**Kick-off: two-finger pneumatic parallel gripper for small robots**

Customers who load machines and assembly cells with small robots need one gripper that holds parts from outside or from inside. We expect to sell 1,200 a year.

**Work**
- Stroke 16 mm in all, 8 mm per finger, both fingers moving together.
- Grip per finger at 0.5 MPa, 20 mm in front of the finger faces: 502 N closing, 537 N opening.
- Payload 5 kg, with friction of 0.2 at the jaws and a safety factor of 4.
- 60 cycles a minute.

**Limits**
- Body within 95 mm diameter; fingers within 115 mm when open; at most 75 mm from adapter to finger faces.
- Mass up to 1.1 kg.
- Filtered, unoiled air up to 0.6 MPa; dry indoor cells, -10 to 60 °C. The host cell deals with loss of air.

**Must fit**
- Robot adapter: spigot 65 mm in diameter and 2 mm high; four screws on a 76 mm circle, 30° to either side of the finger line, either M6 from behind or M5 from the front; one 5 mm dowel on the same circle, square to the finger line.
- Customers' jaws: two M5 screws 17 mm apart along the stroke, with a 6 mm key across, midway between them.
- Two M5 air fittings, both on one side.
- Customers' magnetic switches, which slide into a groove 6.2 mm wide inside and 5 mm at its mouth.

**Money and making**
- Factory cost up to €160. Tooling for this product up to €5,000.
- We are a small machine shop, and one fitter assembles by hand. He must also be able to change the seals.

## Design

**What the grip asks of the air**

The payload follows from the grip. Two fingers at 502 N with friction of 0.2 and a factor of 4 hold 2 × 502 × 0.2 / 4 = 50 N, which is 5.1 kg. The grip itself is the hard target, because it acts 20 mm in front of the finger faces and tries to tip each finger in its guide. Holding from inside and outside means power both ways, so the cylinder is double acting.

I compare three layouts. Opposed cylinders along the finger line need at least 537 / 0.5 = 1,074 mm² each, a 37 mm bore. They fit, but they double the pistons, seals and end caps, and need racks and a pinion to keep the fingers together. One axial piston with two bell cranks, with arms of 16 and 12 mm, gives a force ratio of 1.33 but adds two levers and two pins, and touches the fingers along lines. One axial piston with a double wedge gives the same ratio with one moving piece and flat contacts. With the fewest parts, the wedge wins.

The wedge leans 37° from the axis. At 45°, with friction of 0.15, a 63 mm piston gives 779 / tan(45° + 8.5°) = 576 N per finger, and guide friction would take that below 537 N. At 30° the piston travel grows from 10.8 to about 14 mm. Cylinder and finger slot each grow by some 3 mm, which uses up most of the 75 mm.

A 50 mm bore fails: 491 / tan(45.5°) = 482 N before any guide loss. With 63 mm, opening gives 779 / tan(45.5°) = 765 N. The tipping moment puts about 1,170 N on the guides, whose friction takes 175 N and leaves about 590 N. Closing loses the rod's area and leaves about 550 N. Both are estimates without seal friction, to be tested.

**Wedge and fingers**

The cam carries a T rib at the end of each of two wings, and each rib runs in a sloping T groove in a finger. Moving forward, the cam spreads the fingers; moving back, it pulls them in. No spring is needed, and the ribs also hold the fingers in the body.

The ribs are 8.0 mm wide behind a 4.4 mm throat, so they hook 1.8 mm on each side. The worst place is the closed end, where only 6.7 mm of rib length is engaged. At 0.6 MPa each finger takes 875 N along the axis, or 875 / sin 37° = 1,454 N square to the slope. Over 3.6 × 6.7 mm that is 60 MPa, or 120 MPa if one finger takes everything. For sliding contact I want hardened steel on both sides: 42CrMo4, milled, hardened and ground. The cam is also hard-chromed, so that the two steels don't scuff and the rod doesn't rust. No grinding wheel reaches under the finger's lips, so that groove is milled to size before hardening, and I allow the wedge 0.1 mm of play.

Each finger is a T: a stem of 11.96 mm in a 12 mm slot, and a flange 10.96 mm high in 11 mm. The play of 0.04 mm lets the jaw point rock by about 0.07 mm when open, where the guide is only some 21 mm long. I choose greased steel on hard-anodised aluminium; the pressure at the guide's ends is still to be worked out. Linear ball guides would cost too much.

**A body that is cylinder, slide and flange**

A steel body would weigh about 1.5 kg by itself, so it is 6061-T6. A die-casting tool breaks the €5,000 limit. Round bar would need both undercut switch grooves milled in every body. An extrusion die, for which I allow about €2,500, puts them into the stock for some €2 a piece in the first year. The rest is turned and milled, then hard anodised, and the bore is polished for the seal.

The body is 86 mm across, which leaves 5 mm outside the 76 mm screw circle. Under the switch grooves the cylinder wall is 4 mm thick, and the hoop stress is 0.6 × 31.5 / 4 = 4.7 MPa. Beside the M6 threads, at the cap's recess, it thins to 2.5 mm: 0.6 × 32.5 / 2.5 = 7.8 MPa. A wall 4.5 mm thick parts the cylinder from the cam's pocket. A boss on that wall reaches back into the cylinder and holds a bought bush and the rod seal. The piston is hollowed to swallow the boss, so the rod guide adds little length.

The rear is closed by a turned cap. It sits in the 65 mm recess behind a shoulder only 0.5 mm wide, too little for cap screws, so a DIN 472 ring holds it. Air at 0.6 MPa pushes the cap with 2.0 kN, which shears the 2.5 mm edge behind the ring with about 4 MPa. DIN 472 asks for 4.5 mm, but bending adds only 9.4 N/mm × 0.75 mm × 6 / 2.5² = 7 MPa.

**When one jaw touches first**

The wedge then pushes the cam sideways with up to 1,870 / tan 37° = 2,480 N on opening and 2,320 N on closing, ignoring friction. The bush takes this together with a POM wear ring on the piston. The worst case is closing from full opening, where they stand only 11.9 mm apart. The side force acts 19.2 mm in front of the bush's middle, and the 1,750 N along the axis, 15.8 mm off centre, works against its moment. The ring gets (2,320 × 19.2 - 1,750 × 15.8) / 11.9 = 1.4 kN (9 MPa) and the bush 3.7 kN (29 MPa). The rod's short seat in the piston carries the ring's load too. This stays open: the seat's pressure must be worked out, the whole needs a test, and the buyer must say how often one jaw will touch first. If often, bush and wear ring must grow longer.

**Air, switches and stops**

Both M5 ports lie on one side, 40° apart, so the hoses run back together. A 2 mm drilling leads from each to one end of the bore, and the seal's crown stops 1.1 mm short of the front one. The piston stops on the cap when closed and on the boss when open. A bonded ferrite ring on the piston works the customer's switches through the 4 mm wall. There is no cable of our own.

**Putting it together by hand**

The bush goes in from the front and the rod seal from the rear. The fitter stands the body upright and slides in both greased fingers until each is 13.2 mm open, to within 1 mm. He feeds the cam in from the front: funnels in the fingers catch the ribs, and the ribs draw the fingers inward. This step needs care, as the fingers must be free to follow. The piston with its rings goes in from the rear and is clamped to the rod by an M8 bolt. Cap, retaining ring, cover and label follow.

For service, the ring comes out and two M3 screws draw the cap. With the M8 bolt out as well, the piston and its seal come free. The rod seal also needs the cover and the cam out.

**Check against the brief**

- Stroke 8 mm per finger, 16 mm in all: met; 10.78 × tan 37° less 0.13 mm of play is 8.0 mm.
- Grip 502 and 537 N: to be tested; estimates 550 and 590 N.
- Payload 5 kg: 5.1 kg at the rated grip, so it hangs on that test.
- 60 cycles a minute: met for time; two strokes of 10.8 mm at 50 mm/s take 0.43 s. Wear life is to be tested.
- Size: met; body 86 mm of 95, open fingers 102 mm of 115, height 66 mm of 75.
- Mass: about 0.95 kg by estimate, under 1.1 kg; to be weighed.
- 0.6 MPa: the cylinder wall and the cap's edge see some 10 MPa at most, and 6061-T6 yields at about 240; bending of the cap's 3.9 mm middle is to be worked out; a lone jaw near full opening is to be tested.
- -10 to 60 °C and unoiled air: nitrile seals and grease at assembly are chosen for it; to be tested.
- Adapter, jaws, fittings and switch grooves: met in size (65 mm recess, 76 mm circle; M5 at 17 mm, 6 mm key; M5 ports; grooves 6.2 and 5 mm); switching through the wall is to be tested.
- Seal change by the fitter: met, by the steps above.
- Tooling: not costed; €2,500 is allowed for the die, which leaves as much for jigs. Factory cost: not costed; the single piston, the extruded grooves and the plain guides serve it. Both must be priced before release, with the shop's hours for 1,200 a year.

There are three more weak spots. The wedge doesn't lock, so grip goes with the air, which the brief leaves to the host cell. The finger slots have no wipers, so chips and coolant can get in; wipers must be added unless the buyer rules both out. The fingers are bare oiled steel and will rust in damp cells; the brief names dry ones.

design.py (build123d, millimetres) builds the pieces and their assembly, and ends with product, the parts list, where each made piece names the folder of its shop programs. Its other words: bodies: what moves as one, the first standing still; joins: how the copies of a body hold; joints: a tree, each at 0 in the pose drawn; flexible: thin and springy; stops: copies that meet at the end of a range; loops: pins that close a linkage; order: each copy with the way it comes from, and how far; show: about six seconds of the product at work; stands: false if it is held, hung or bolted down; mounted: what a wall, door or bench holds; along: threaded on before the wire is fixed; part_of: the larger machine; yearly: how many are made in a year; spec: the ratings, loads, sizes and flows of such a product; aside: pushed off its place meanwhile; drives: what moves each axis; tools: tool points with their payload.

FILE: design.py
"""Two-finger wedge-cam air gripper, 63 mm bore, 16 mm stroke, double acting.

Pieces are built along z, the body's axis, with x the line of the fingers and the ports toward +y.
A size that ends in _Z is a station: its distance from the rear face, with the fingers closed.
"""
import math

from build123d import *


# Motion
FINGER_STROKE = 8
WEDGE_ANGLE = 37  # from the axis
SLOPE = math.tan(math.radians(WEDGE_ANGLE))
SLANT = math.cos(math.radians(WEDGE_ANGLE))
WEDGE_PLAY = 0.1  # square to the slope; the air always holds one flank in contact
TRAVEL = (FINGER_STROKE + WEDGE_PLAY / SLANT) / SLOPE  # the piston also takes up that play
OPENING = 0.6
LIFT = OPENING / SLOPE
SPREAD = 13.2  # each finger, while the cam is fed in: its funnel then lies under the rib's foot
FIT = 0.04  # running play of the guides and the rod, after grinding and coating
BREAK = 0.3  # broken edges
DEBURR = 0.2  # edges of the pads and mouths of the threads
LEAD = 0.5  # lead-in chamfers
SEAL_LEAD = 1.2  # length of the lead-in that a seal passes, LEAD deep

# Body, outside
BODY_D = 86
BODY_L = 62
BEVEL_W = 6.5
BEVEL_H = 3
MOUNT_PCD = 76
MOUNT_ANGLES = (30, 150, 210, 330)
MOUNT_HOLE_D = 5.1  # passes an M5 bolt from the front
MOUNT_THREAD = 6  # M6 from the rear
MOUNT_THREAD_L = 12
POCKET_W = 10  # for an ISO 4762 M5 head
POCKET_DEPTH = 14
DOWEL_D = 5  # H9 for an ISO 2338 pin
DOWEL_DEPTH = 5
DOWEL_CORE = 4.8
DOWEL_DRILL_L = 6
DOWEL_ANGLE = 270
SWITCH_ANGLES = (235, 305)
SWITCH_FLOOR_R = 35.5
SWITCH_W = 6.2
SWITCH_H = 4
SWITCH_MOUTH = 5
SWITCH_CORNER = 0.4
PORT_THREAD = 5  # M5 x 0.8 air ports
PORT_THREAD_L = 6
PORT_CORE = 4.2  # tap drill
PORT_DEPTH = 7.5  # below the spot face
SPOT_D = 10  # seats the gasket of an M5 fitting, up to 8 across flats
SPOT_DEPTH = 1
AIRWAY_D = 2
AIRWAY_SHIFT = 1  # off the port's axis, beyond the track of the piston seal
OPEN_PORT = (110, 12, 0)  # angle, station, shift of its airway
CLOSE_PORT = (70, 34, AIRWAY_SHIFT)

# Body, finger guide
SLOT_W = 12
SLOT_FLOOR_Z = 43
TEE_W = 24
TEE_H = 11
TEE_Z = 44
CAM_POCKET_L = 50
CAM_POCKET_W = 10
CAM_POCKET_Z = 41
HUB_ROOM_D = 18.6  # passes the rod bush
RECESS_D = 54

# Body, cylinder
BORE = 63  # H7, polished to Ra 0.2 after anodising
BORE_END_Z = 36.5
MOUTH_D = 65  # H9, locates the gripper on its adapter
RING_Z = 2.5  # a narrower edge than DIN 472's 4.5: the ring carries 2 kN, which shears it with 4 MPa
RING_GROOVE_D = 68  # DIN 472 65 x 2.5
RING_GROOVE_W = 2.65

# Body, rod guide: a boss on the dividing wall holds the bush and the seal, and its end stops the piston
ROD_D = 16
BUSH_OD = 18  # wrapped bush, in an H7 seat
BUSH_L = 8
BUSH_LEAD = 0.6
BUSH_JOINT = 0.2
BUSH_Z = CAM_POCKET_Z - BUSH_L
BUSH_SHOULDER = 1
ROD_ROOM_D = 16.3  # the rod touches only bush and seal
ROD_GROOVE_D = 20  # JIS B 2406 gland P16
ROD_GROOVE_W = 3.2
ROD_GROOVE_Z = BUSH_Z - BUSH_SHOULDER - ROD_GROOVE_W
ROD_SEAL_H = 2.6
ROD_SEAL_LIP = 0.2  # by which each lip stands out before fitting
BOSS_D = 25
BOSS_Z = 28

# Retaining ring, DIN 472 65 x 2.5
RING_T = 2.5
RING_LUG = 7.6
RING_B = 5.8
RING_HOLE = 3
RING_GAP = 8.5

# Rear cap
CAP_Z = RING_Z + RING_T
CAP_T = 5.5
CAP_PLAY = 0.1  # on its diameter
CAP_FLOAT = 0.2  # between the ring and the shoulder, so that the ring always seats
CAP_HUB_D = 42  # to grip it by
CAP_HUB_H = 2.2  # stays clear of the adapter's spigot
CAP_RELIEF_D = 25
CAP_RELIEF_DEPTH = 3.8
PULLER_THREAD = 3  # two blind M3 holes, to draw the cap out for service
PULLER_PCD = 33
PULLER_ANGLES = (0, 180)
PULLER_CORE = 2.5
PULLER_THREAD_L = 4.5
PULLER_DRILL_L = 5.5
CAP_GROOVE_D = 61.8
CAP_GROOVE_W = 2.65
CAP_ORING = (61, 2)
SHOULDER_Z = CAP_Z + CAP_T + CAP_FLOAT

# Piston: z from its rear stop face
PISTON_Z = CAP_Z + CAP_T
PISTON_PLAY = 0.6  # only its wear ring and its seal touch the bore
PISTON_D = BORE - PISTON_PLAY
STOP_D = 34  # the face that meets the cap and leaves the air a way in
PISTON_HUB_D = 23
PISTON_HUB_H = 3.2
BOSS_ROOM_D = BOSS_D + 2
BOSS_ROOM_AT = BOSS_Z - PISTON_Z - TRAVEL  # its floor meets the boss
RIM_FROM = 1.3
LAND = 1.2  # at each end of the rim
FIN = 1.1  # between two grooves
BAND_GROOVE_W = 2.65  # for the wear ring and the magnet
SEAL_GROOVE_W = 3.15
WEAR_AT = RIM_FROM + LAND
MAGNET_AT = WEAR_AT + BAND_GROOVE_W + FIN
SEAL_AT = MAGNET_AT + BAND_GROOVE_W + FIN
PISTON_H = SEAL_AT + SEAL_GROOVE_W + LAND
BAND_W = 2.5
WEAR_T = 1.55  # guide strip 2.5 x 1.55
WEAR_PLAY = 0.1
WEAR_OD = BORE - WEAR_PLAY
WEAR_ID = WEAR_OD - 2 * WEAR_T
WEAR_SPLIT = 2
MAGNET_ID = 52
MAGNET_OD = 62
MAGNET_SPLIT = 0.5
SEAL_GROOVE_D = 53
SEAL_T = 3
SEAL_SQUEEZE = 0.3  # by which each crown of the seal stands out before fitting
SEAT_DEPTH = 4.5
SEAT_AT = BOSS_ROOM_AT - SEAT_DEPTH
GASKET = (16, 1.5)
GASKET_GROOVE_D = 18.4
GASKET_GROOVE_W = 2
GASKET_LAND = 1
GASKET_AT = BOSS_ROOM_AT - GASKET_LAND - GASKET_GROOVE_W
BOLT_THREAD = 8  # ISO 10642 M8 x 20, A2-70, tightened to 15 N m, with thread locker
BOLT_L = 20
BOLT_HEAD_D = 2.24 * BOLT_THREAD
BOLT_KEY = 5
BOLT_KEY_DEPTH = 3.5
BOLT_HOLE_D = 9

# Cover and its screws
COVER_D = 53.4  # leaves room in the recess for the laser's tolerance
COVER_T = 1.5
COVER_Z = BODY_L - COVER_T
NOTCH_W = 12.8  # clears the stems however the cover sits in its recess
NOTCH_X = 14
NOTCH_R = 0.3
SCREW_PCD = 46
SCREW_ANGLES = (135, 315)
SCREW_THREAD = 3  # ISO 7046 M3 x 6, with thread locker
SCREW_L = 6
SCREW_HEAD_D = 5.5
SCREW_HOLE_D = 4.2
SINK_D = 6.3
SCREW_CROSS = (3.2, 0.7, 1.8)  # span, arm and depth of the recess
SCREW_CLOCK = -15
SCREW_CORE = 2.5
SCREW_THREAD_L = 5.5
SCREW_DRILL_L = 7.5

# Finger: x from the inner end of its pads, z from its sole
CLOSED_GAP = 30
PAD_Z = 66
SOLE_Z = TEE_Z + FIT / 2
FINGER_H = PAD_Z - SOLE_Z
PADS_L = 28
STEM_W = SLOT_W - FIT
FLANGE_W = 23.5
FLANGE_H = TEE_H - FIT
DECK_GAP = 0.3
DECK_H = COVER_Z - DECK_GAP - SOLE_Z  # the part under the cover
KEY_W = 6  # H9, for the jaw's key
KEY_DEPTH = 3
JAW_THREAD = 5  # M5 x 0.8
JAW_CORE = 4.2  # tap drill
JAW_PITCH = 17
JAW_THREAD_L = 10
JAW_DRILL_L = 12.5
JAW_HOLES = [(PADS_L / 2 + side * JAW_PITCH / 2, 0) for side in (-1, 1)]
RAMP_X = -2  # where the sloping end meets the sole
NOSE_X = -12.5
LIP_T = 3  # T groove of the wedge, square to the slope
HOOK_T = 3
HOOK_W = 8.4
THROAT_W = 4.4
GREASE_W = 3  # channel in the groove's floor
GREASE_DEPTH = 0.3
LIP_X = RAMP_X + LIP_T / SLANT - DECK_H * SLOPE  # where the lips meet the deck
FUNNEL_SIDE = 0.6  # lead-in for the rib round the groove's mouth
FUNNEL_FLOOR = 1.5
FUNNEL_R = 1.6
FUNNEL_X = (LIP_X + 0.1, LIP_X + HOOK_T / SLANT + FUNNEL_FLOOR)
RUN_IN_X = -8  # the flange's top falls away toward its nose, and so rides on the grease
RUN_IN_ANGLE = 15

# Cam: z from the end of its rod
CAM_Z = PISTON_Z + SEAT_AT
WING_GAP = 0.4  # to the pocket's floor and to the finger's sloping end
SIDE_PLAY = 0.4
WING_FROM = CAM_POCKET_Z + WING_GAP - CAM_Z
WING_H = 8
CAM_H = WING_FROM + WING_H
CAM_SPAN = 43
HUB_D = 15
HUB_FILLET = 3.2
RELIEF_W = 1.3
RIB_W = HOOK_W - SIDE_PLAY
RIB_T = HOOK_T - WEDGE_PLAY
NECK_W = THROAT_W - SIDE_PLAY
NECK_L = LIP_T + WING_GAP
RIB_X = CLOSED_GAP / 2 + RAMP_X + (LIP_T + HOOK_T - WEDGE_PLAY / 2) / SLANT + (SOLE_Z - CAM_Z - CAM_H) * SLOPE  # the rib's outer face at the cam's top
BOLT_CORE = 6.8
BOLT_RELIEF_D = 8.5  # clears the run-out of the thread under the bolt's head, and gives the bolt length to stretch
BOLT_RELIEF_L = 3.5
BOLT_THREAD_L = 17
BOLT_DRILL_L = 21

# Label
LABEL_L = 28
LABEL_W = 9.5
LABEL_T = 0.1
LABEL_Z = 7.5
LABEL_ANGLE = -14

DRILL_POINT = 140
UP = (Align.CENTER, Align.CENTER, Align.MIN)
DOWN = (Align.CENTER, Align.CENTER, Align.MAX)
OUTWARD = (Align.MIN, Align.CENTER)


def around(radius, angles, z=0):
    """Places on a circle, each with its x pointing outward."""
    return [Rot(0, 0, angle) * Pos(radius, 0, z) for angle in angles]


def port_plane(angle, station):
    """The spot face of a port: z points out of the body, x along it."""
    out = Vector(1, 0, 0).rotate(Axis.Z, angle)
    return Plane(origin=out * (BODY_D / 2 - SPOT_DEPTH) + Vector(0, 0, station), x_dir=(0, 0, 1), z_dir=out)


def slope_plane(x, z, side=1):
    """A face of the wedge through (x, z): its z points outward and forward, its y across the finger."""
    return Plane(origin=(side * x, 0, z), x_dir=(side * SLANT * SLOPE, 0, -SLANT), z_dir=(side * SLANT, 0, SLANT * SLOPE))


def blind_hole(d, length, core, drill_l, point=DRILL_POINT):
    """A drilled hole from z = 0 downward, tapped or reamed to d over length."""
    tip = core / 2 / math.tan(math.radians(point / 2))
    with BuildPart(mode=Mode.PRIVATE) as hole:
        with BuildSketch(Plane.XZ):
            Polygon((0, 0), (0, -drill_l - tip), (core / 2, -drill_l), (core / 2, -length), (d / 2, -length), (d / 2, 0), align=None)
        revolve(axis=Axis.Z)
    return hole.part


def switch_grooves():
    """Section of the two grooves for magnetic switches."""
    with BuildSketch(mode=Mode.PRIVATE) as grooves:
        with Locations(*around(SWITCH_FLOOR_R, SWITCH_ANGLES)):
            Rectangle(SWITCH_H, SWITCH_W, align=OUTWARD)
            Rectangle(BODY_D / 4, SWITCH_MOUTH, align=OUTWARD)
        corners = grooves.vertices().filter_by(lambda v: math.hypot(v.X, v.Y) < SWITCH_FLOOR_R + SWITCH_H / 2)
        fillet(corners, SWITCH_CORNER)
    return grooves.sketch


def make_body():
    r, mouth, bore, rod, seat = BODY_D / 2, MOUTH_D / 2, BORE / 2, ROD_ROOM_D / 2, BUSH_OD / 2
    grooves = switch_grooves()
    port = blind_hole(PORT_THREAD, PORT_THREAD_L, PORT_CORE, PORT_DEPTH, point=180)
    screw_hole = blind_hole(SCREW_THREAD, SCREW_THREAD_L, SCREW_CORE, SCREW_DRILL_L)
    dowel_hole = blind_hole(DOWEL_D, DOWEL_DEPTH, DOWEL_CORE, DOWEL_DRILL_L)
    with BuildPart() as body:
        with BuildSketch(Plane.XZ):
            Polygon(
                (mouth + LEAD, 0), (r - LEAD, 0), (r, LEAD), (r, BODY_L - BEVEL_H), (r - BEVEL_W, BODY_L),  # outside
                (RECESS_D / 2 + BREAK, BODY_L), (RECESS_D / 2, BODY_L - BREAK), (RECESS_D / 2, COVER_Z),  # cover recess
                (HUB_ROOM_D / 2 + LEAD, COVER_Z), (HUB_ROOM_D / 2, COVER_Z - LEAD), (HUB_ROOM_D / 2, CAM_POCKET_Z),  # room for the cam's hub
                (seat, CAM_POCKET_Z - BUSH_LEAD), (seat, BUSH_Z), (rod, BUSH_Z),  # seat of the bush
                (rod, BOSS_Z + BREAK), (rod + BREAK, BOSS_Z), (BOSS_D / 2, BOSS_Z), (BOSS_D / 2, BORE_END_Z), (bore, BORE_END_Z),  # boss and dividing wall
                (bore, SHOULDER_Z + SEAL_LEAD), (bore + LEAD, SHOULDER_Z), (mouth, SHOULDER_Z),  # bore and the cap's shoulder
                (mouth, RING_Z + RING_GROOVE_W + LEAD), (mouth + LEAD, RING_Z + RING_GROOVE_W),  # lead-in for the cap's O-ring
                (RING_GROOVE_D / 2, RING_Z + RING_GROOVE_W), (RING_GROOVE_D / 2, RING_Z), (mouth, RING_Z), (mouth, LEAD), align=None)
            with Locations((0, ROD_GROOVE_Z)):
                Rectangle(ROD_GROOVE_D / 2, ROD_GROOVE_W, align=Align.MIN, mode=Mode.SUBTRACT)
        revolve(axis=Axis.Z)
        extrude(grooves, amount=BODY_L, mode=Mode.SUBTRACT)

        # T-slot for both fingers, and the pocket that the cam's wings sink into
        with BuildSketch(Plane.YZ) as slot:
            with Locations((0, SLOT_FLOOR_Z)):
                Rectangle(SLOT_W, BODY_L, align=(Align.CENTER, Align.MIN))
            with Locations((0, TEE_Z)):
                Rectangle(TEE_W, TEE_H, align=(Align.CENTER, Align.MIN))
            chamfer(slot.vertices().group_by(Axis.Y)[-2].sort_by(Axis.X)[1:3], LEAD)  # the lips clear the root of the stem
        extrude(amount=BODY_D, both=True, mode=Mode.SUBTRACT)
        with BuildSketch(Plane.XY.offset(CAM_POCKET_Z)):
            SlotOverall(CAM_POCKET_L, CAM_POCKET_W)
        extrude(amount=SLOT_FLOOR_Z - CAM_POCKET_Z, mode=Mode.SUBTRACT)

        # Mounting holes with their pockets, dowel hole, cover screws
        with BuildSketch(Plane.XY.offset(BODY_L)):
            with Locations(*around(MOUNT_PCD / 2 + POCKET_W / 2, MOUNT_ANGLES)):
                SlotCenterToCenter(POCKET_W, POCKET_W)
        extrude(amount=-POCKET_DEPTH, mode=Mode.SUBTRACT)
        with Locations(*around(MOUNT_PCD / 2, MOUNT_ANGLES)):
            Cylinder(MOUNT_HOLE_D / 2, BODY_L, align=UP, mode=Mode.SUBTRACT)
            Cylinder(MOUNT_THREAD / 2, MOUNT_THREAD_L, align=UP, mode=Mode.SUBTRACT)
            Cone(MOUNT_THREAD / 2 + DEBURR, MOUNT_THREAD / 2, DEBURR, align=UP, mode=Mode.SUBTRACT)
        with Locations(*around(MOUNT_PCD / 2, [DOWEL_ANGLE])):
            add(dowel_hole, rotation=(180, 0, 0), mode=Mode.SUBTRACT)
            Cone(DOWEL_D / 2 + BREAK, DOWEL_D / 2, BREAK, align=UP, mode=Mode.SUBTRACT)
        with Locations(*around(SCREW_PCD / 2, SCREW_ANGLES, COVER_Z)):
            add(screw_hole, mode=Mode.SUBTRACT)
            Cone(SCREW_THREAD / 2, SCREW_THREAD / 2 + LEAD, LEAD, align=DOWN, mode=Mode.SUBTRACT)

        # Air ports
        for angle, station, shift in (OPEN_PORT, CLOSE_PORT):
            with Locations(port_plane(angle, station)):
                Cylinder(SPOT_D / 2, 2 * SPOT_DEPTH, align=UP, mode=Mode.SUBTRACT)
                add(port, mode=Mode.SUBTRACT)
                Cone(PORT_THREAD / 2, PORT_THREAD / 2 + DEBURR, DEBURR, align=DOWN, mode=Mode.SUBTRACT)
                with Locations((shift, 0)):
                    Cylinder(AIRWAY_D / 2, r - bore, align=DOWN, mode=Mode.SUBTRACT)
    return body.part


def make_finger():
    jaw_hole = blind_hole(JAW_THREAD, JAW_THREAD_L, JAW_CORE, JAW_DRILL_L)
    ramp = slope_plane(RAMP_X, 0)
    fall = (RUN_IN_X - NOSE_X) * math.tan(math.radians(RUN_IN_ANGLE))
    with BuildPart() as finger:
        # T section
        with BuildSketch(Plane.YZ.offset(NOSE_X)) as section:
            Rectangle(FLANGE_W, FLANGE_H, align=(Align.CENTER, Align.MIN))
            chamfer(section.vertices(), LEAD)
            Rectangle(STEM_W, FINGER_H, align=(Align.CENTER, Align.MIN))
        extrude(amount=PADS_L - NOSE_X)
        chamfer(finger.edges().filter_by(Axis.Z), LEAD)

        # Broken edges along the pads, and the run-in of the flange on each side of the stem
        with BuildSketch(Plane.YZ):
            with Locations(*[(side * STEM_W / 2, FINGER_H) for side in (-1, 1)]):
                RegularPolygon(DEBURR, 4)
        extrude(amount=PADS_L, mode=Mode.SUBTRACT)
        for side in (1, -1):
            with BuildSketch(Plane.XZ.offset(side * STEM_W / 2)):
                Polygon((RUN_IN_X, FLANGE_H), (NOSE_X, FLANGE_H), (NOSE_X, FLANGE_H - fall), align=None)
            extrude(amount=side * FLANGE_W, mode=Mode.SUBTRACT)

        # Side outline: the step under the cover and the key groove; then the jaw threads
        with BuildSketch(Plane.XZ) as outline:
            Polygon((NOSE_X, 0), (PADS_L, 0), (PADS_L, FINGER_H), (0, FINGER_H), (0, DECK_H), (NOSE_X, DECK_H), align=None)
            chamfer(outline.vertices().group_by(Axis.X)[-1], LEAD)
            with Locations((PADS_L / 2, FINGER_H)):
                Rectangle(KEY_W, 2 * KEY_DEPTH, mode=Mode.SUBTRACT)
            chamfer(outline.vertices().group_by(Axis.Y)[-1].sort_by(Axis.X)[:3], DEBURR)
        extrude(amount=FLANGE_W, both=True, mode=Mode.INTERSECT)
        with Locations(*[(x, y, FINGER_H) for x, y in JAW_HOLES]):
            add(jaw_hole, mode=Mode.SUBTRACT)
            Cone(JAW_THREAD / 2, JAW_THREAD / 2 + DEBURR, DEBURR, align=DOWN, mode=Mode.SUBTRACT)

        # Sloping end with the T groove for the cam's rib
        # No wheel reaches under the lips: the groove is milled to size before hardening, and has play for it
        split(bisect_by=ramp, keep=Keep.TOP)
        with BuildSketch(ramp):
            Rectangle(4 * FINGER_H, THROAT_W)
        extrude(amount=LIP_T, mode=Mode.SUBTRACT)
        with BuildSketch(ramp.offset(LIP_T)):
            Rectangle(4 * FINGER_H, HOOK_W)
        extrude(amount=HOOK_T, mode=Mode.SUBTRACT)
        with BuildSketch(ramp.offset(LIP_T + HOOK_T)):
            Rectangle(4 * FINGER_H, GREASE_W)
        extrude(amount=GREASE_DEPTH, mode=Mode.SUBTRACT)

        # Lead-ins on the deck: a funnel for the rib, and chamfers on the throat for its neck
        with BuildSketch(Plane.XY.offset(DECK_H)):
            with Locations((FUNNEL_X[0], 0)):
                RectangleRounded(FUNNEL_X[1] - FUNNEL_X[0], HOOK_W + 2 * FUNNEL_SIDE, FUNNEL_R, align=OUTWARD)
        extrude(amount=-FUNNEL_FLOOR, taper=45, mode=Mode.SUBTRACT)
        with BuildSketch(Plane.YZ.offset(NOSE_X)):
            with Locations((0, DECK_H)):
                RegularPolygon(THROAT_W / 2 + FUNNEL_SIDE, 4)
        extrude(amount=FUNNEL_X[0] + FUNNEL_R - NOSE_X, mode=Mode.SUBTRACT)
    return finger.part


def make_cam():
    # Wedge and piston rod in one piece, hard-chromed against rust and against scuffing on the fingers' steel
    rod, relief = (ROD_D - FIT) / 2, BOLT_RELIEF_D / 2
    tip = relief / math.tan(math.radians(DRILL_POINT / 2))
    bolt_hole = blind_hole(BOLT_THREAD, BOLT_THREAD_L, BOLT_CORE, BOLT_DRILL_L)
    with BuildPart() as cam:
        # Rod, with a relief for the bolt in its end and a grinding relief under the wings
        with BuildSketch(Plane.XZ):
            Polygon((0, BOLT_RELIEF_L + tip), (relief, BOLT_RELIEF_L), (relief, LEAD), (relief + LEAD, 0),
                    (rod - LEAD, 0), (rod, SEAL_LEAD), (rod, WING_FROM), (0, WING_FROM), align=None)
            with Locations((HUB_D / 2, WING_FROM - RELIEF_W / 2)):
                Rectangle(rod, RELIEF_W, align=OUTWARD, mode=Mode.SUBTRACT)
        revolve(axis=Axis.Z)

        # Hub and wings
        with BuildSketch(Plane.XY.offset(WING_FROM)) as plan:
            Circle(HUB_D / 2)
            Rectangle(CAM_SPAN, RIB_W)
            fillet(plan.vertices().filter_by(lambda v: abs(v.X) < HUB_D / 2 and abs(v.Y) > 1), HUB_FILLET)
        extrude(amount=WING_H)

        # A sloping T rib at the end of each wing
        for side in (1, -1):
            face = slope_plane(RIB_X, CAM_H, side)
            split(bisect_by=face, keep=Keep.BOTTOM)
            with BuildSketch(face.offset(-RIB_T)):
                Rectangle(3 * WING_H, 2 * RIB_W)
                Rectangle(3 * WING_H, NECK_W, mode=Mode.SUBTRACT)
            extrude(amount=-NECK_L, mode=Mode.SUBTRACT)

        # Lead-ins round the foot of each rib, and the thread for the piston bolt
        feet = cam.edges().filter_by_position(Axis.Z, WING_FROM - 0.01, WING_FROM + 0.01)
        chamfer(feet.filter_by(lambda edge: abs(edge.center().X) > CAM_SPAN / 2 - RIB_T / 2), LEAD)
        add(bolt_hole, rotation=(180, 0, 0), mode=Mode.SUBTRACT)
    return cam.part


def make_piston():
    # Grooves for wear ring, magnet and seal outside; inside, room for the body's boss and the seat of the rod with its gasket
    r, stop, hub, room, seat = PISTON_D / 2, STOP_D / 2, PISTON_HUB_D / 2, BOSS_ROOM_D / 2, ROD_D / 2
    sink = (BOLT_HEAD_D - BOLT_HOLE_D) / 2
    with BuildPart() as piston:
        with BuildSketch(Plane.XZ):
            Polygon(
                (BOLT_HEAD_D / 2, -PISTON_HUB_H), (hub - BREAK, -PISTON_HUB_H), (hub, BREAK - PISTON_HUB_H), (hub, 0),  # hub for the bolt's head
                (stop, 0), (stop + RIM_FROM, RIM_FROM), (r - LEAD, RIM_FROM), (r, RIM_FROM + LEAD),  # rear face
                (r, PISTON_H - LEAD), (r - LEAD, PISTON_H), (room + LEAD, PISTON_H), (room, PISTON_H - LEAD), (room, BOSS_ROOM_AT),  # front face
                (seat + BREAK, BOSS_ROOM_AT), (seat, BOSS_ROOM_AT - BREAK), (seat, SEAT_AT), (BOLT_HOLE_D / 2, SEAT_AT),  # seat of the rod
                (BOLT_HOLE_D / 2, sink - PISTON_HUB_H), align=None)
            with Locations((WEAR_ID / 2, WEAR_AT), (MAGNET_ID / 2, MAGNET_AT)):
                Rectangle(r, BAND_GROOVE_W, align=Align.MIN, mode=Mode.SUBTRACT)
            with Locations((SEAL_GROOVE_D / 2, SEAL_AT)):
                Rectangle(r, SEAL_GROOVE_W, align=Align.MIN, mode=Mode.SUBTRACT)
            with Locations((0, GASKET_AT)):
                Rectangle(GASKET_GROOVE_D / 2, GASKET_GROOVE_W, align=Align.MIN, mode=Mode.SUBTRACT)
        revolve(axis=Axis.Z)
    return piston.part


def make_cap():
    # Closes the bore; a hub with two puller threads outside, a relief for the piston's hub inside
    r, hub, relief, floor = (MOUTH_D - CAP_PLAY) / 2, CAP_HUB_D / 2, CAP_RELIEF_D / 2, CAP_T - CAP_RELIEF_DEPTH
    puller_hole = blind_hole(PULLER_THREAD, PULLER_THREAD_L, PULLER_CORE, PULLER_DRILL_L, point=118)
    with BuildPart() as cap:
        with BuildSketch(Plane.XZ):
            Polygon(
                (0, -CAP_HUB_H), (hub - BREAK, -CAP_HUB_H), (hub, BREAK - CAP_HUB_H), (hub, 0), (r - BREAK, 0), (r, BREAK),  # outer face
                (r, CAP_T - BREAK), (r - BREAK, CAP_T), (relief + BREAK, CAP_T), (relief, CAP_T - BREAK), (relief, floor), (0, floor), align=None)
            with Locations((CAP_GROOVE_D / 2, CAP_T / 2)):
                Rectangle(r, CAP_GROOVE_W, align=OUTWARD, mode=Mode.SUBTRACT)
        revolve(axis=Axis.Z)
        with Locations(*around(PULLER_PCD / 2, PULLER_ANGLES, -CAP_HUB_H)):
            add(puller_hole, rotation=(180, 0, 0), mode=Mode.SUBTRACT)
            Cone(PULLER_THREAD / 2 + DEBURR, PULLER_THREAD / 2, DEBURR, align=UP, mode=Mode.SUBTRACT)
    return cap.part


def make_cover():
    with BuildPart() as cover:
        with BuildSketch() as blank:
            Circle(COVER_D / 2)
            with PolarLocations(NOTCH_X, 2):
                Rectangle(COVER_D, NOTCH_W, align=OUTWARD, mode=Mode.SUBTRACT)
            fillet(blank.vertices().filter_by(lambda v: abs(abs(v.X) - NOTCH_X) < 0.01), NOTCH_R)
        extrude(amount=COVER_T)
        with Locations(*around(SCREW_PCD / 2, SCREW_ANGLES, COVER_T)):
            CounterSinkHole(SCREW_HOLE_D / 2, SINK_D / 2, counter_sink_angle=90)
    return cover.part


def make_cover_screw():
    """ISO 7046 M3 x 6, cross recess H1; z = 0 is the top of its head."""
    r, head, rim = SCREW_THREAD / 2, SCREW_HEAD_D / 2, (SINK_D - SCREW_HEAD_D) / 2
    cross, arm, depth = SCREW_CROSS
    with BuildPart() as screw:
        with BuildSketch(Plane.XZ):
            Polygon((0, 0), (0, -SCREW_L), (r - BREAK, -SCREW_L), (r, BREAK - SCREW_L), (r, r - head - rim), (head, -rim), (head, 0), align=None)
        revolve(axis=Axis.Z)
        for plane in (Plane.XZ, Plane.YZ):
            with BuildSketch(plane):
                Polygon((-cross / 2, 0), (-arm / 2, -depth), (arm / 2, -depth), (cross / 2, 0), align=None)
            extrude(amount=arm / 2, both=True, mode=Mode.SUBTRACT)
        Cone(arm / 4, 1.2 * arm, depth, align=DOWN, mode=Mode.SUBTRACT)
    return screw.part


def make_piston_bolt():
    """ISO 10642 M8 x 20; z = 0 is the top of its head."""
    r, head, tip = BOLT_THREAD / 2, BOLT_HEAD_D / 2, BOLT_THREAD / 10
    with BuildPart() as bolt:
        with BuildSketch(Plane.XZ):
            Polygon((0, 0), (0, -BOLT_L), (r - tip, -BOLT_L), (r, tip - BOLT_L), (r, r - head), (head, 0), align=None)
        revolve(axis=Axis.Z)
        with BuildSketch():
            RegularPolygon(BOLT_KEY / 2, 6, major_radius=False)
        extrude(amount=-BOLT_KEY_DEPTH, mode=Mode.SUBTRACT)
    return bolt.part


def make_rod_bush():
    """Steel strip lined with bronze and PTFE; its joint lies across the finger line, where no load bears."""
    inner, outer, edge = ROD_D / 2, BUSH_OD / 2, DEBURR
    with BuildPart() as bush:
        with BuildSketch(Plane.XZ):
            Polygon((inner + edge, 0), (outer - edge, 0), (outer, BUSH_LEAD), (outer, BUSH_L - BUSH_LEAD), (outer - edge, BUSH_L),
                    (inner + edge, BUSH_L), (inner, BUSH_L - edge), (inner, edge), align=None)
        revolve(axis=Axis.Z)
        Box(BUSH_JOINT, BUSH_OD, BUSH_L, align=(Align.CENTER, Align.MAX, Align.MIN), mode=Mode.SUBTRACT)
    return bush.part


def make_retaining_ring():
    outer = RING_GROOVE_D / 2
    reach, across = outer - RING_LUG + RING_HOLE, RING_GAP / 2 + RING_HOLE
    turn = math.asin(across / reach)
    with BuildPart() as ring:
        with BuildSketch() as flat:
            Circle(outer + RING_B)
            with Locations((0, -0.2 * RING_B)):
                Circle(outer - 0.8 * RING_B, mode=Mode.SUBTRACT)  # off centre: the ring thins toward its lugs
            with Locations(Rot(0, 0, math.degrees(turn)) * Pos(-RING_GAP / 4, -outer)):
                Rectangle(2 * RING_HOLE + RING_GAP / 2, 2 * RING_LUG)
            mirror(about=Plane.YZ)
            Circle(outer, mode=Mode.INTERSECT)
            Rectangle(RING_GAP, 2 * outer, align=(Align.CENTER, Align.MAX), mode=Mode.SUBTRACT)
            fillet(flat.vertices(), 0.2 * RING_B)
            with Locations(*[(side * across, -reach * math.cos(turn)) for side in (-1, 1)]):
                Circle(RING_HOLE / 2, mode=Mode.SUBTRACT)  # for the pliers
        extrude(amount=RING_T)
    return ring.part


def make_o_ring(bore, cord):
    with BuildPart() as ring:
        Torus((bore + cord) / 2, cord / 2)
    return ring.part


def make_piston_seal():
    """Double-acting waisted seal, drawn free; z = 0 is its middle."""
    inner, outer = SEAL_GROOVE_D / 2 - SEAL_SQUEEZE, BORE / 2 + SEAL_SQUEEZE
    with BuildPart() as seal:
        with BuildSketch(Plane.XZ):
            with Locations(((inner + outer) / 2, 0)):
                SlotOverall(outer - inner, SEAL_T)
                with GridLocations(0, 1.5 * SEAL_T, 1, 2):
                    Circle(0.45 * SEAL_T, mode=Mode.SUBTRACT)
        revolve(axis=Axis.Z)
    return seal.part


def make_rod_seal():
    """U-cup, drawn free: its heel on z = 0, its lips toward +z."""
    inner, outer, h, out = ROD_D / 2, ROD_GROOVE_D / 2, ROD_SEAL_H, ROD_SEAL_LIP
    mid, w = (inner + outer) / 2, outer - inner
    with BuildPart() as seal:
        with BuildSketch(Plane.XZ):
            Polygon((inner + out, 0), (outer - out, 0), (outer, 0.4 * h), (outer + out, 0.8 * h), (outer - out, h), (mid + 0.2 * w, h),
                    (mid, 0.55 * h), (mid - 0.2 * w, h), (inner + out, h), (inner - out, 0.8 * h), (inner, 0.4 * h), align=None)
        revolve(axis=Axis.Z)
    return seal.part


def split_band(outside, inside, gap):
    """A ring that is split, to be sprung into its groove of the piston."""
    with BuildPart() as band:
        with BuildSketch():
            Circle(outside / 2)
            Circle(inside / 2, mode=Mode.SUBTRACT)
            Rectangle(gap, outside, align=(Align.CENTER, Align.MAX), mode=Mode.SUBTRACT)
        extrude(amount=BAND_W)
    return band.part


def make_wear_ring():
    return split_band(WEAR_OD, WEAR_ID, WEAR_SPLIT)


def make_magnet():
    return split_band(MAGNET_OD, MAGNET_ID, MAGNET_SPLIT)


def make_label():
    """Blank rating label, as it lies on the body."""
    with BuildPart() as label:
        with BuildSketch():
            Circle(BODY_D / 2 + LABEL_T)
            Circle(BODY_D / 2, mode=Mode.SUBTRACT)
            Rectangle(BODY_D, LABEL_W, align=OUTWARD, mode=Mode.INTERSECT)
        extrude(amount=LABEL_L)
    return label.part


LYING = Location((0, 0, BODY_D / 2), (90, 0, 0))


def at(station, x=0, y=0):
    """A point of the gripper in the product's frame."""
    return [x, -station, BODY_D / 2 + y]


def in_port(angle, station):
    """A point just inside a port's mouth."""
    reach = BODY_D / 2 - SPOT_DEPTH - 1
    return at(station, reach * math.cos(math.radians(angle)), reach * math.sin(math.radians(angle)))


if __name__ == "__main__":
    finger, screw = make_finger(), make_cover_screw()
    piston_place = LYING * Pos(0, 0, PISTON_Z + LIFT)
    finger_place = Pos(CLOSED_GAP / 2 + OPENING, 0, SOLE_Z)
    flip = Rot(180, 0, 0)
    assembly = Compound(children=[
        LYING * make_body(),  # Body-1
        LYING * finger_place * finger,  # Finger-1
        LYING * Rot(0, 0, 180) * finger_place * finger,  # Finger-2
        LYING * Pos(0, 0, CAM_Z + LIFT) * make_cam(),  # Cam-1
        piston_place * make_piston(),  # Piston-1
        piston_place * Pos(0, 0, -PISTON_HUB_H) * flip * make_piston_bolt(),  # Piston bolt-1
        piston_place * Pos(0, 0, WEAR_AT + (BAND_GROOVE_W - BAND_W) / 2) * make_wear_ring(),  # Wear ring-1
        piston_place * Pos(0, 0, MAGNET_AT + (BAND_GROOVE_W - BAND_W) / 2) * make_magnet(),  # Magnet-1
        piston_place * Pos(0, 0, SEAL_AT + SEAL_GROOVE_W / 2) * make_piston_seal(),  # Piston seal-1
        piston_place * Pos(0, 0, GASKET_AT + GASKET_GROOVE_W / 2) * make_o_ring(*GASKET),  # Piston O-ring-1
        LYING * Pos(0, 0, ROD_GROOVE_Z + ROD_GROOVE_W) * flip * make_rod_seal(),  # Rod seal-1
        LYING * Pos(0, 0, BUSH_Z) * make_rod_bush(),  # Rod bush-1
        LYING * Pos(0, 0, CAP_Z) * make_cap(),  # Rear cap-1
        LYING * Pos(0, 0, CAP_Z + CAP_T / 2) * make_o_ring(*CAP_ORING),  # Cap O-ring-1
        LYING * Pos(0, 0, RING_Z) * make_retaining_ring(),  # Retaining ring-1
        LYING * Pos(0, 0, COVER_Z) * make_cover(),  # Cover-1
        *[LYING * place * Rot(0, 0, SCREW_CLOCK) * screw for place in around(SCREW_PCD / 2, SCREW_ANGLES, BODY_L)],  # Cover screw
        LYING * Rot(0, 0, LABEL_ANGLE) * Pos(0, 0, LABEL_Z) * make_label(),  # Label-1
    ])

FRONT, REAR = [0, -1, 0], [0, 1, 0]
OPEN, SHUT = TRAVEL - LIFT, -LIFT
PUSH = math.pi / 4 * BORE ** 2  # N for each MPa, opening
PULL = PUSH - math.pi / 4 * ROD_D ** 2  # closing
RATED_MPA, MOST_MPA = 0.5, 0.6
GRIP = 537
GRIP_Z = PAD_Z + 20  # where on the user's jaw that force is rated
JAW_X = CLOSED_GAP / 2 + OPENING + PADS_L / 2
RIB_AT = RIB_X + WING_H / 4 * SLOPE - RIB_T / 2 / SLANT
RIB_AT_Z = CAM_Z + CAM_H + LIFT - WING_H / 4

product = {
    "name": "Two-finger pneumatic parallel gripper, 63 mm bore",
    "yearly": 1200,  # an estimate for this one size
    "part_of": "robot arm",
    "stands": False,
    "mounted": ["Body-1"],
    "pieces": {
        "Body": {"folder": "body", "material": "aluminium 6061-T6", "finish": "#d6dae0 matt anodised aluminium"},
        "Finger": {"folder": "finger", "material": "alloy steel 42CrMo4", "finish": "#9c9ca2 ground steel"},
        "Cam": {"folder": "cam", "material": "alloy steel 42CrMo4", "finish": "hard chrome"},
        "Piston": {"folder": "piston", "material": "aluminium 6061-T6", "finish": "clear anodised aluminium"},
        "Rear cap": {"folder": "rear_cap", "material": "aluminium 6061-T6", "finish": "clear anodised aluminium"},
        "Cover": {"folder": "cover", "material": "stainless steel 304", "finish": "#a4a6a8 matt stainless steel"},
        "Cover screw": {"bought": "countersunk cross-recess screw ISO 7046 M3 x 6, A2", "material": "stainless steel 304", "finish": "stainless steel", "grams": 0.4,
                        "threads": [{"male": True, "d": SCREW_THREAD, "pitch": 0.5, "from": [0, 0, (SCREW_THREAD - SINK_D) / 2], "to": [0, 0, -SCREW_L]}]},
        "Piston bolt": {"bought": "ISO10642 M8x20", "finish": "stainless steel"},
        "Rod bush": {"bought": "wrapped composite bush 16 x 18 x 8", "material": "mild steel strip with sintered bronze and PTFE lining", "finish": "tin-plated steel", "grams": 3.2},
        "Wear ring": {"bought": "split piston wear ring for bore 63, strip 2.5 x 1.55, POM", "material": "acetal (POM)", "finish": "white plastic", "grams": 1, "flexible": True},
        # The magnet is rubber filled with ferrite, three times as dense as the rubber alone
        "Magnet": {"bought": "split flexible magnet ring 62 x 52 x 2.5, rubber-bonded ferrite", "material": "rubber NBR", "finish": "dark brown rubber", "grams": 8},
        "Piston seal": {"bought": "pneumatic piston seal 63 x 53 x 3, double acting, NBR, 10 bar", "material": "rubber NBR", "finish": "black rubber", "grams": 3},
        "Rod seal": {"bought": "pneumatic rod seal 16 x 20 x 2.6, U-cup for gland P16, NBR, 10 bar", "material": "rubber NBR", "finish": "black rubber", "grams": 0.3},
        "Piston O-ring": {"bought": "ORING 16x1.5", "material": "rubber NBR"},
        "Cap O-ring": {"bought": "ORING 61x2", "material": "rubber NBR"},
        "Retaining ring": {"bought": "bore circlip DIN 472 65 x 2.5, groove 68 x 2.65", "material": "spring steel", "finish": "blackened spring steel", "grams": 17, "flexible": True},
        "Label": {"bought": "blank self-adhesive polyester label 28 x 9.5", "material": "PET", "finish": "#f2f3f5 plastic", "grams": 0.04},
    },
    "bodies": {
        "body": ["Body-1"],
        "piston": ["Piston-1", "Cam-1", "Piston bolt-1", "Wear ring-1", "Magnet-1", "Piston seal-1", "Piston O-ring-1"],
        "right finger": ["Finger-1"],
        "left finger": ["Finger-2"],
    },
    "joins": [["Rod bush-1", "Body-1", "press"], ["Label-1", "Body-1", "glue"]],
    "joints": [
        {"name": "piston", "type": "slide", "on": "body", "moves": "piston", "at": at(BORE_END_Z), "axis": FRONT, "range": [SHUT, OPEN]},
        {"name": "right finger", "type": "slide", "on": "body", "moves": "right finger", "at": at(TEE_Z + TEE_H / 2, JAW_X), "axis": [1, 0, 0], "range": [SHUT * SLOPE, OPEN * SLOPE]},
        {"name": "left finger", "type": "slide", "on": "body", "moves": "left finger", "at": at(TEE_Z + TEE_H / 2, -JAW_X), "axis": [-1, 0, 0], "range": [SHUT * SLOPE, OPEN * SLOPE]},
    ],
    "stops": [
        {"joint": "piston", "at": SHUT, "between": ["Piston-1", "Rear cap-1"]},
        {"joint": "piston", "at": OPEN, "between": ["Piston-1", "Body-1"]},
    ],
    "loops": [
        {"between": [name, "piston"], "type": "slot", "at": at(RIB_AT_Z, side * RIB_AT), "axis": [0, 0, 1], "along": [side * SLANT * SLOPE, SLANT, 0]}
        for name, side in (("right finger", 1), ("left finger", -1))
    ],
    # Supply: filtered air at 0.1 to 0.6 MPa from the host's 5/2 valve, 0.4 litres a cycle. The rear port opens, the front port closes.
    # There is no electric part, so no cable; the grooves take the user's magnetic switches, which the piston's magnet works.
    # The drive is rated for closing; opening is 7% stronger, and the host's throttles set the speed
    "drives": [{"joint": "piston", "by": ["Body-1", "Piston-1"], "rated": round(RATED_MPA * PULL), "peak": round(MOST_MPA * PULL), "speed": 50, "brake": False}],
    # The tool point lies in the middle of the right finger's pads, level with their face, and both fingers share the payload
    "tools": [{"on": "Finger-1", "at": at(PAD_Z, JAW_X), "payload_kg": 5}],
    # Greased for life at assembly, so the air needs no oil: 2 g of lithium grease with MoS2 on the guides and ribs, in the fingers'
    # grease channels and in the cam's pocket; 1 g of NBR-safe pneumatic grease on the bore, the rod, the wear ring and all four seals.
    "order": [
        {"put": ["Body-1"]},
        {"put": ["Rod bush-1"], "from": FRONT, "travel": 35},
        {"put": ["Rod seal-1"], "from": REAR, "travel": 45},
        {"put": ["Finger-1"], "from": [1, 0, 0], "travel": 45},
        {"put": ["Finger-2"], "from": [-1, 0, 0], "travel": 45},
        # With the body upright, the fingers are left spread, to within 1 mm, and stay there. Only the cam is held: the bush centres its rod,
        # the funnels catch its ribs, and the ribs draw both fingers in along their slots as it is pushed home.
        {"put": ["Cam-1"], "from": FRONT, "travel": 55, "aside": {"Finger-1": [SPREAD - OPENING, 0, 0], "Finger-2": [OPENING - SPREAD, 0, 0]}},
        {"group": "piston", "steps": [
            {"put": ["Piston-1"]},
            {"put": ["Magnet-1"], "from": REAR, "travel": 15},
            {"put": ["Wear ring-1"], "from": REAR, "travel": 10},
            {"put": ["Piston seal-1"], "from": FRONT, "travel": 10},
            {"put": ["Piston O-ring-1"], "from": FRONT, "travel": 15},
        ]},
        {"put": ["@piston"], "from": REAR, "travel": 30},
        {"put": ["Piston bolt-1"], "from": REAR, "travel": 40},
        {"group": "cap", "steps": [{"put": ["Rear cap-1"]}, {"put": ["Cap O-ring-1"], "from": FRONT, "travel": 10}]},
        {"put": ["@cap"], "from": REAR, "travel": 15},
        {"put": ["Retaining ring-1"], "from": REAR, "travel": 10},
        {"put": ["Cover-1"], "from": FRONT, "travel": 10},
        {"put": ["Cover screw-1", "Cover screw-2"], "from": FRONT, "travel": 12},
        {"put": ["Label-1"], "from": [1, 0, 0], "travel": 10},
    ],
    "show": [
        {"move": {"piston": OPEN}, "seconds": 1},
        {"move": {"piston": SHUT}, "seconds": 1},
        {"move": {"piston": OPEN}, "seconds": 1},
        {"move": {"piston": TRAVEL / 2 - LIFT}, "seconds": 1},
        {"move": {"piston": OPEN}, "seconds": 1},
        {"move": {"piston": 0}, "seconds": 1},
    ],
    "spec": {
        "size": [CLOSED_GAP + 2 * (PADS_L + OPENING), PAD_Z, BODY_D],
        "grams": 950,
        "mates": [["Body-1", "PCD 76"], ["Body-1", "M6"], ["Body-1", "M5"], ["Finger-1", "M5"], ["Finger-2", "M5"]],
        # One piston works both fingers at once, so each is given half of its push
        "work": [{"drive": "piston", "by": "fluid", "out": name, "travel": FINGER_STROKE, "newtons": GRIP, "rated": round(RATED_MPA * PUSH / 2)} for name in ("right finger", "left finger")],
        "loads": [{"in": "Body-1", "bar": 10 * MOST_MPA},
                  *[{"on": copy, "newtons": round(GRIP * MOST_MPA / RATED_MPA), "way": [-side, 0, 0], "at": at(GRIP_Z, side * JAW_X)} for copy, side in (("Finger-1", 1), ("Finger-2", -1))]],
        "flows": [{"of": "air", "bar": 10 * MOST_MPA, "in": in_port(*OPEN_PORT[:2]), "out": at(CAP_Z + CAP_T + 1, 0, -BORE / 3), "bore": 1.5},
                  {"of": "air", "bar": 10 * MOST_MPA, "in": in_port(*CLOSE_PORT[:2]), "out": at(BORE_END_Z - 0.7, 0, -BORE / 3), "bore": 1.5}],
    },
}
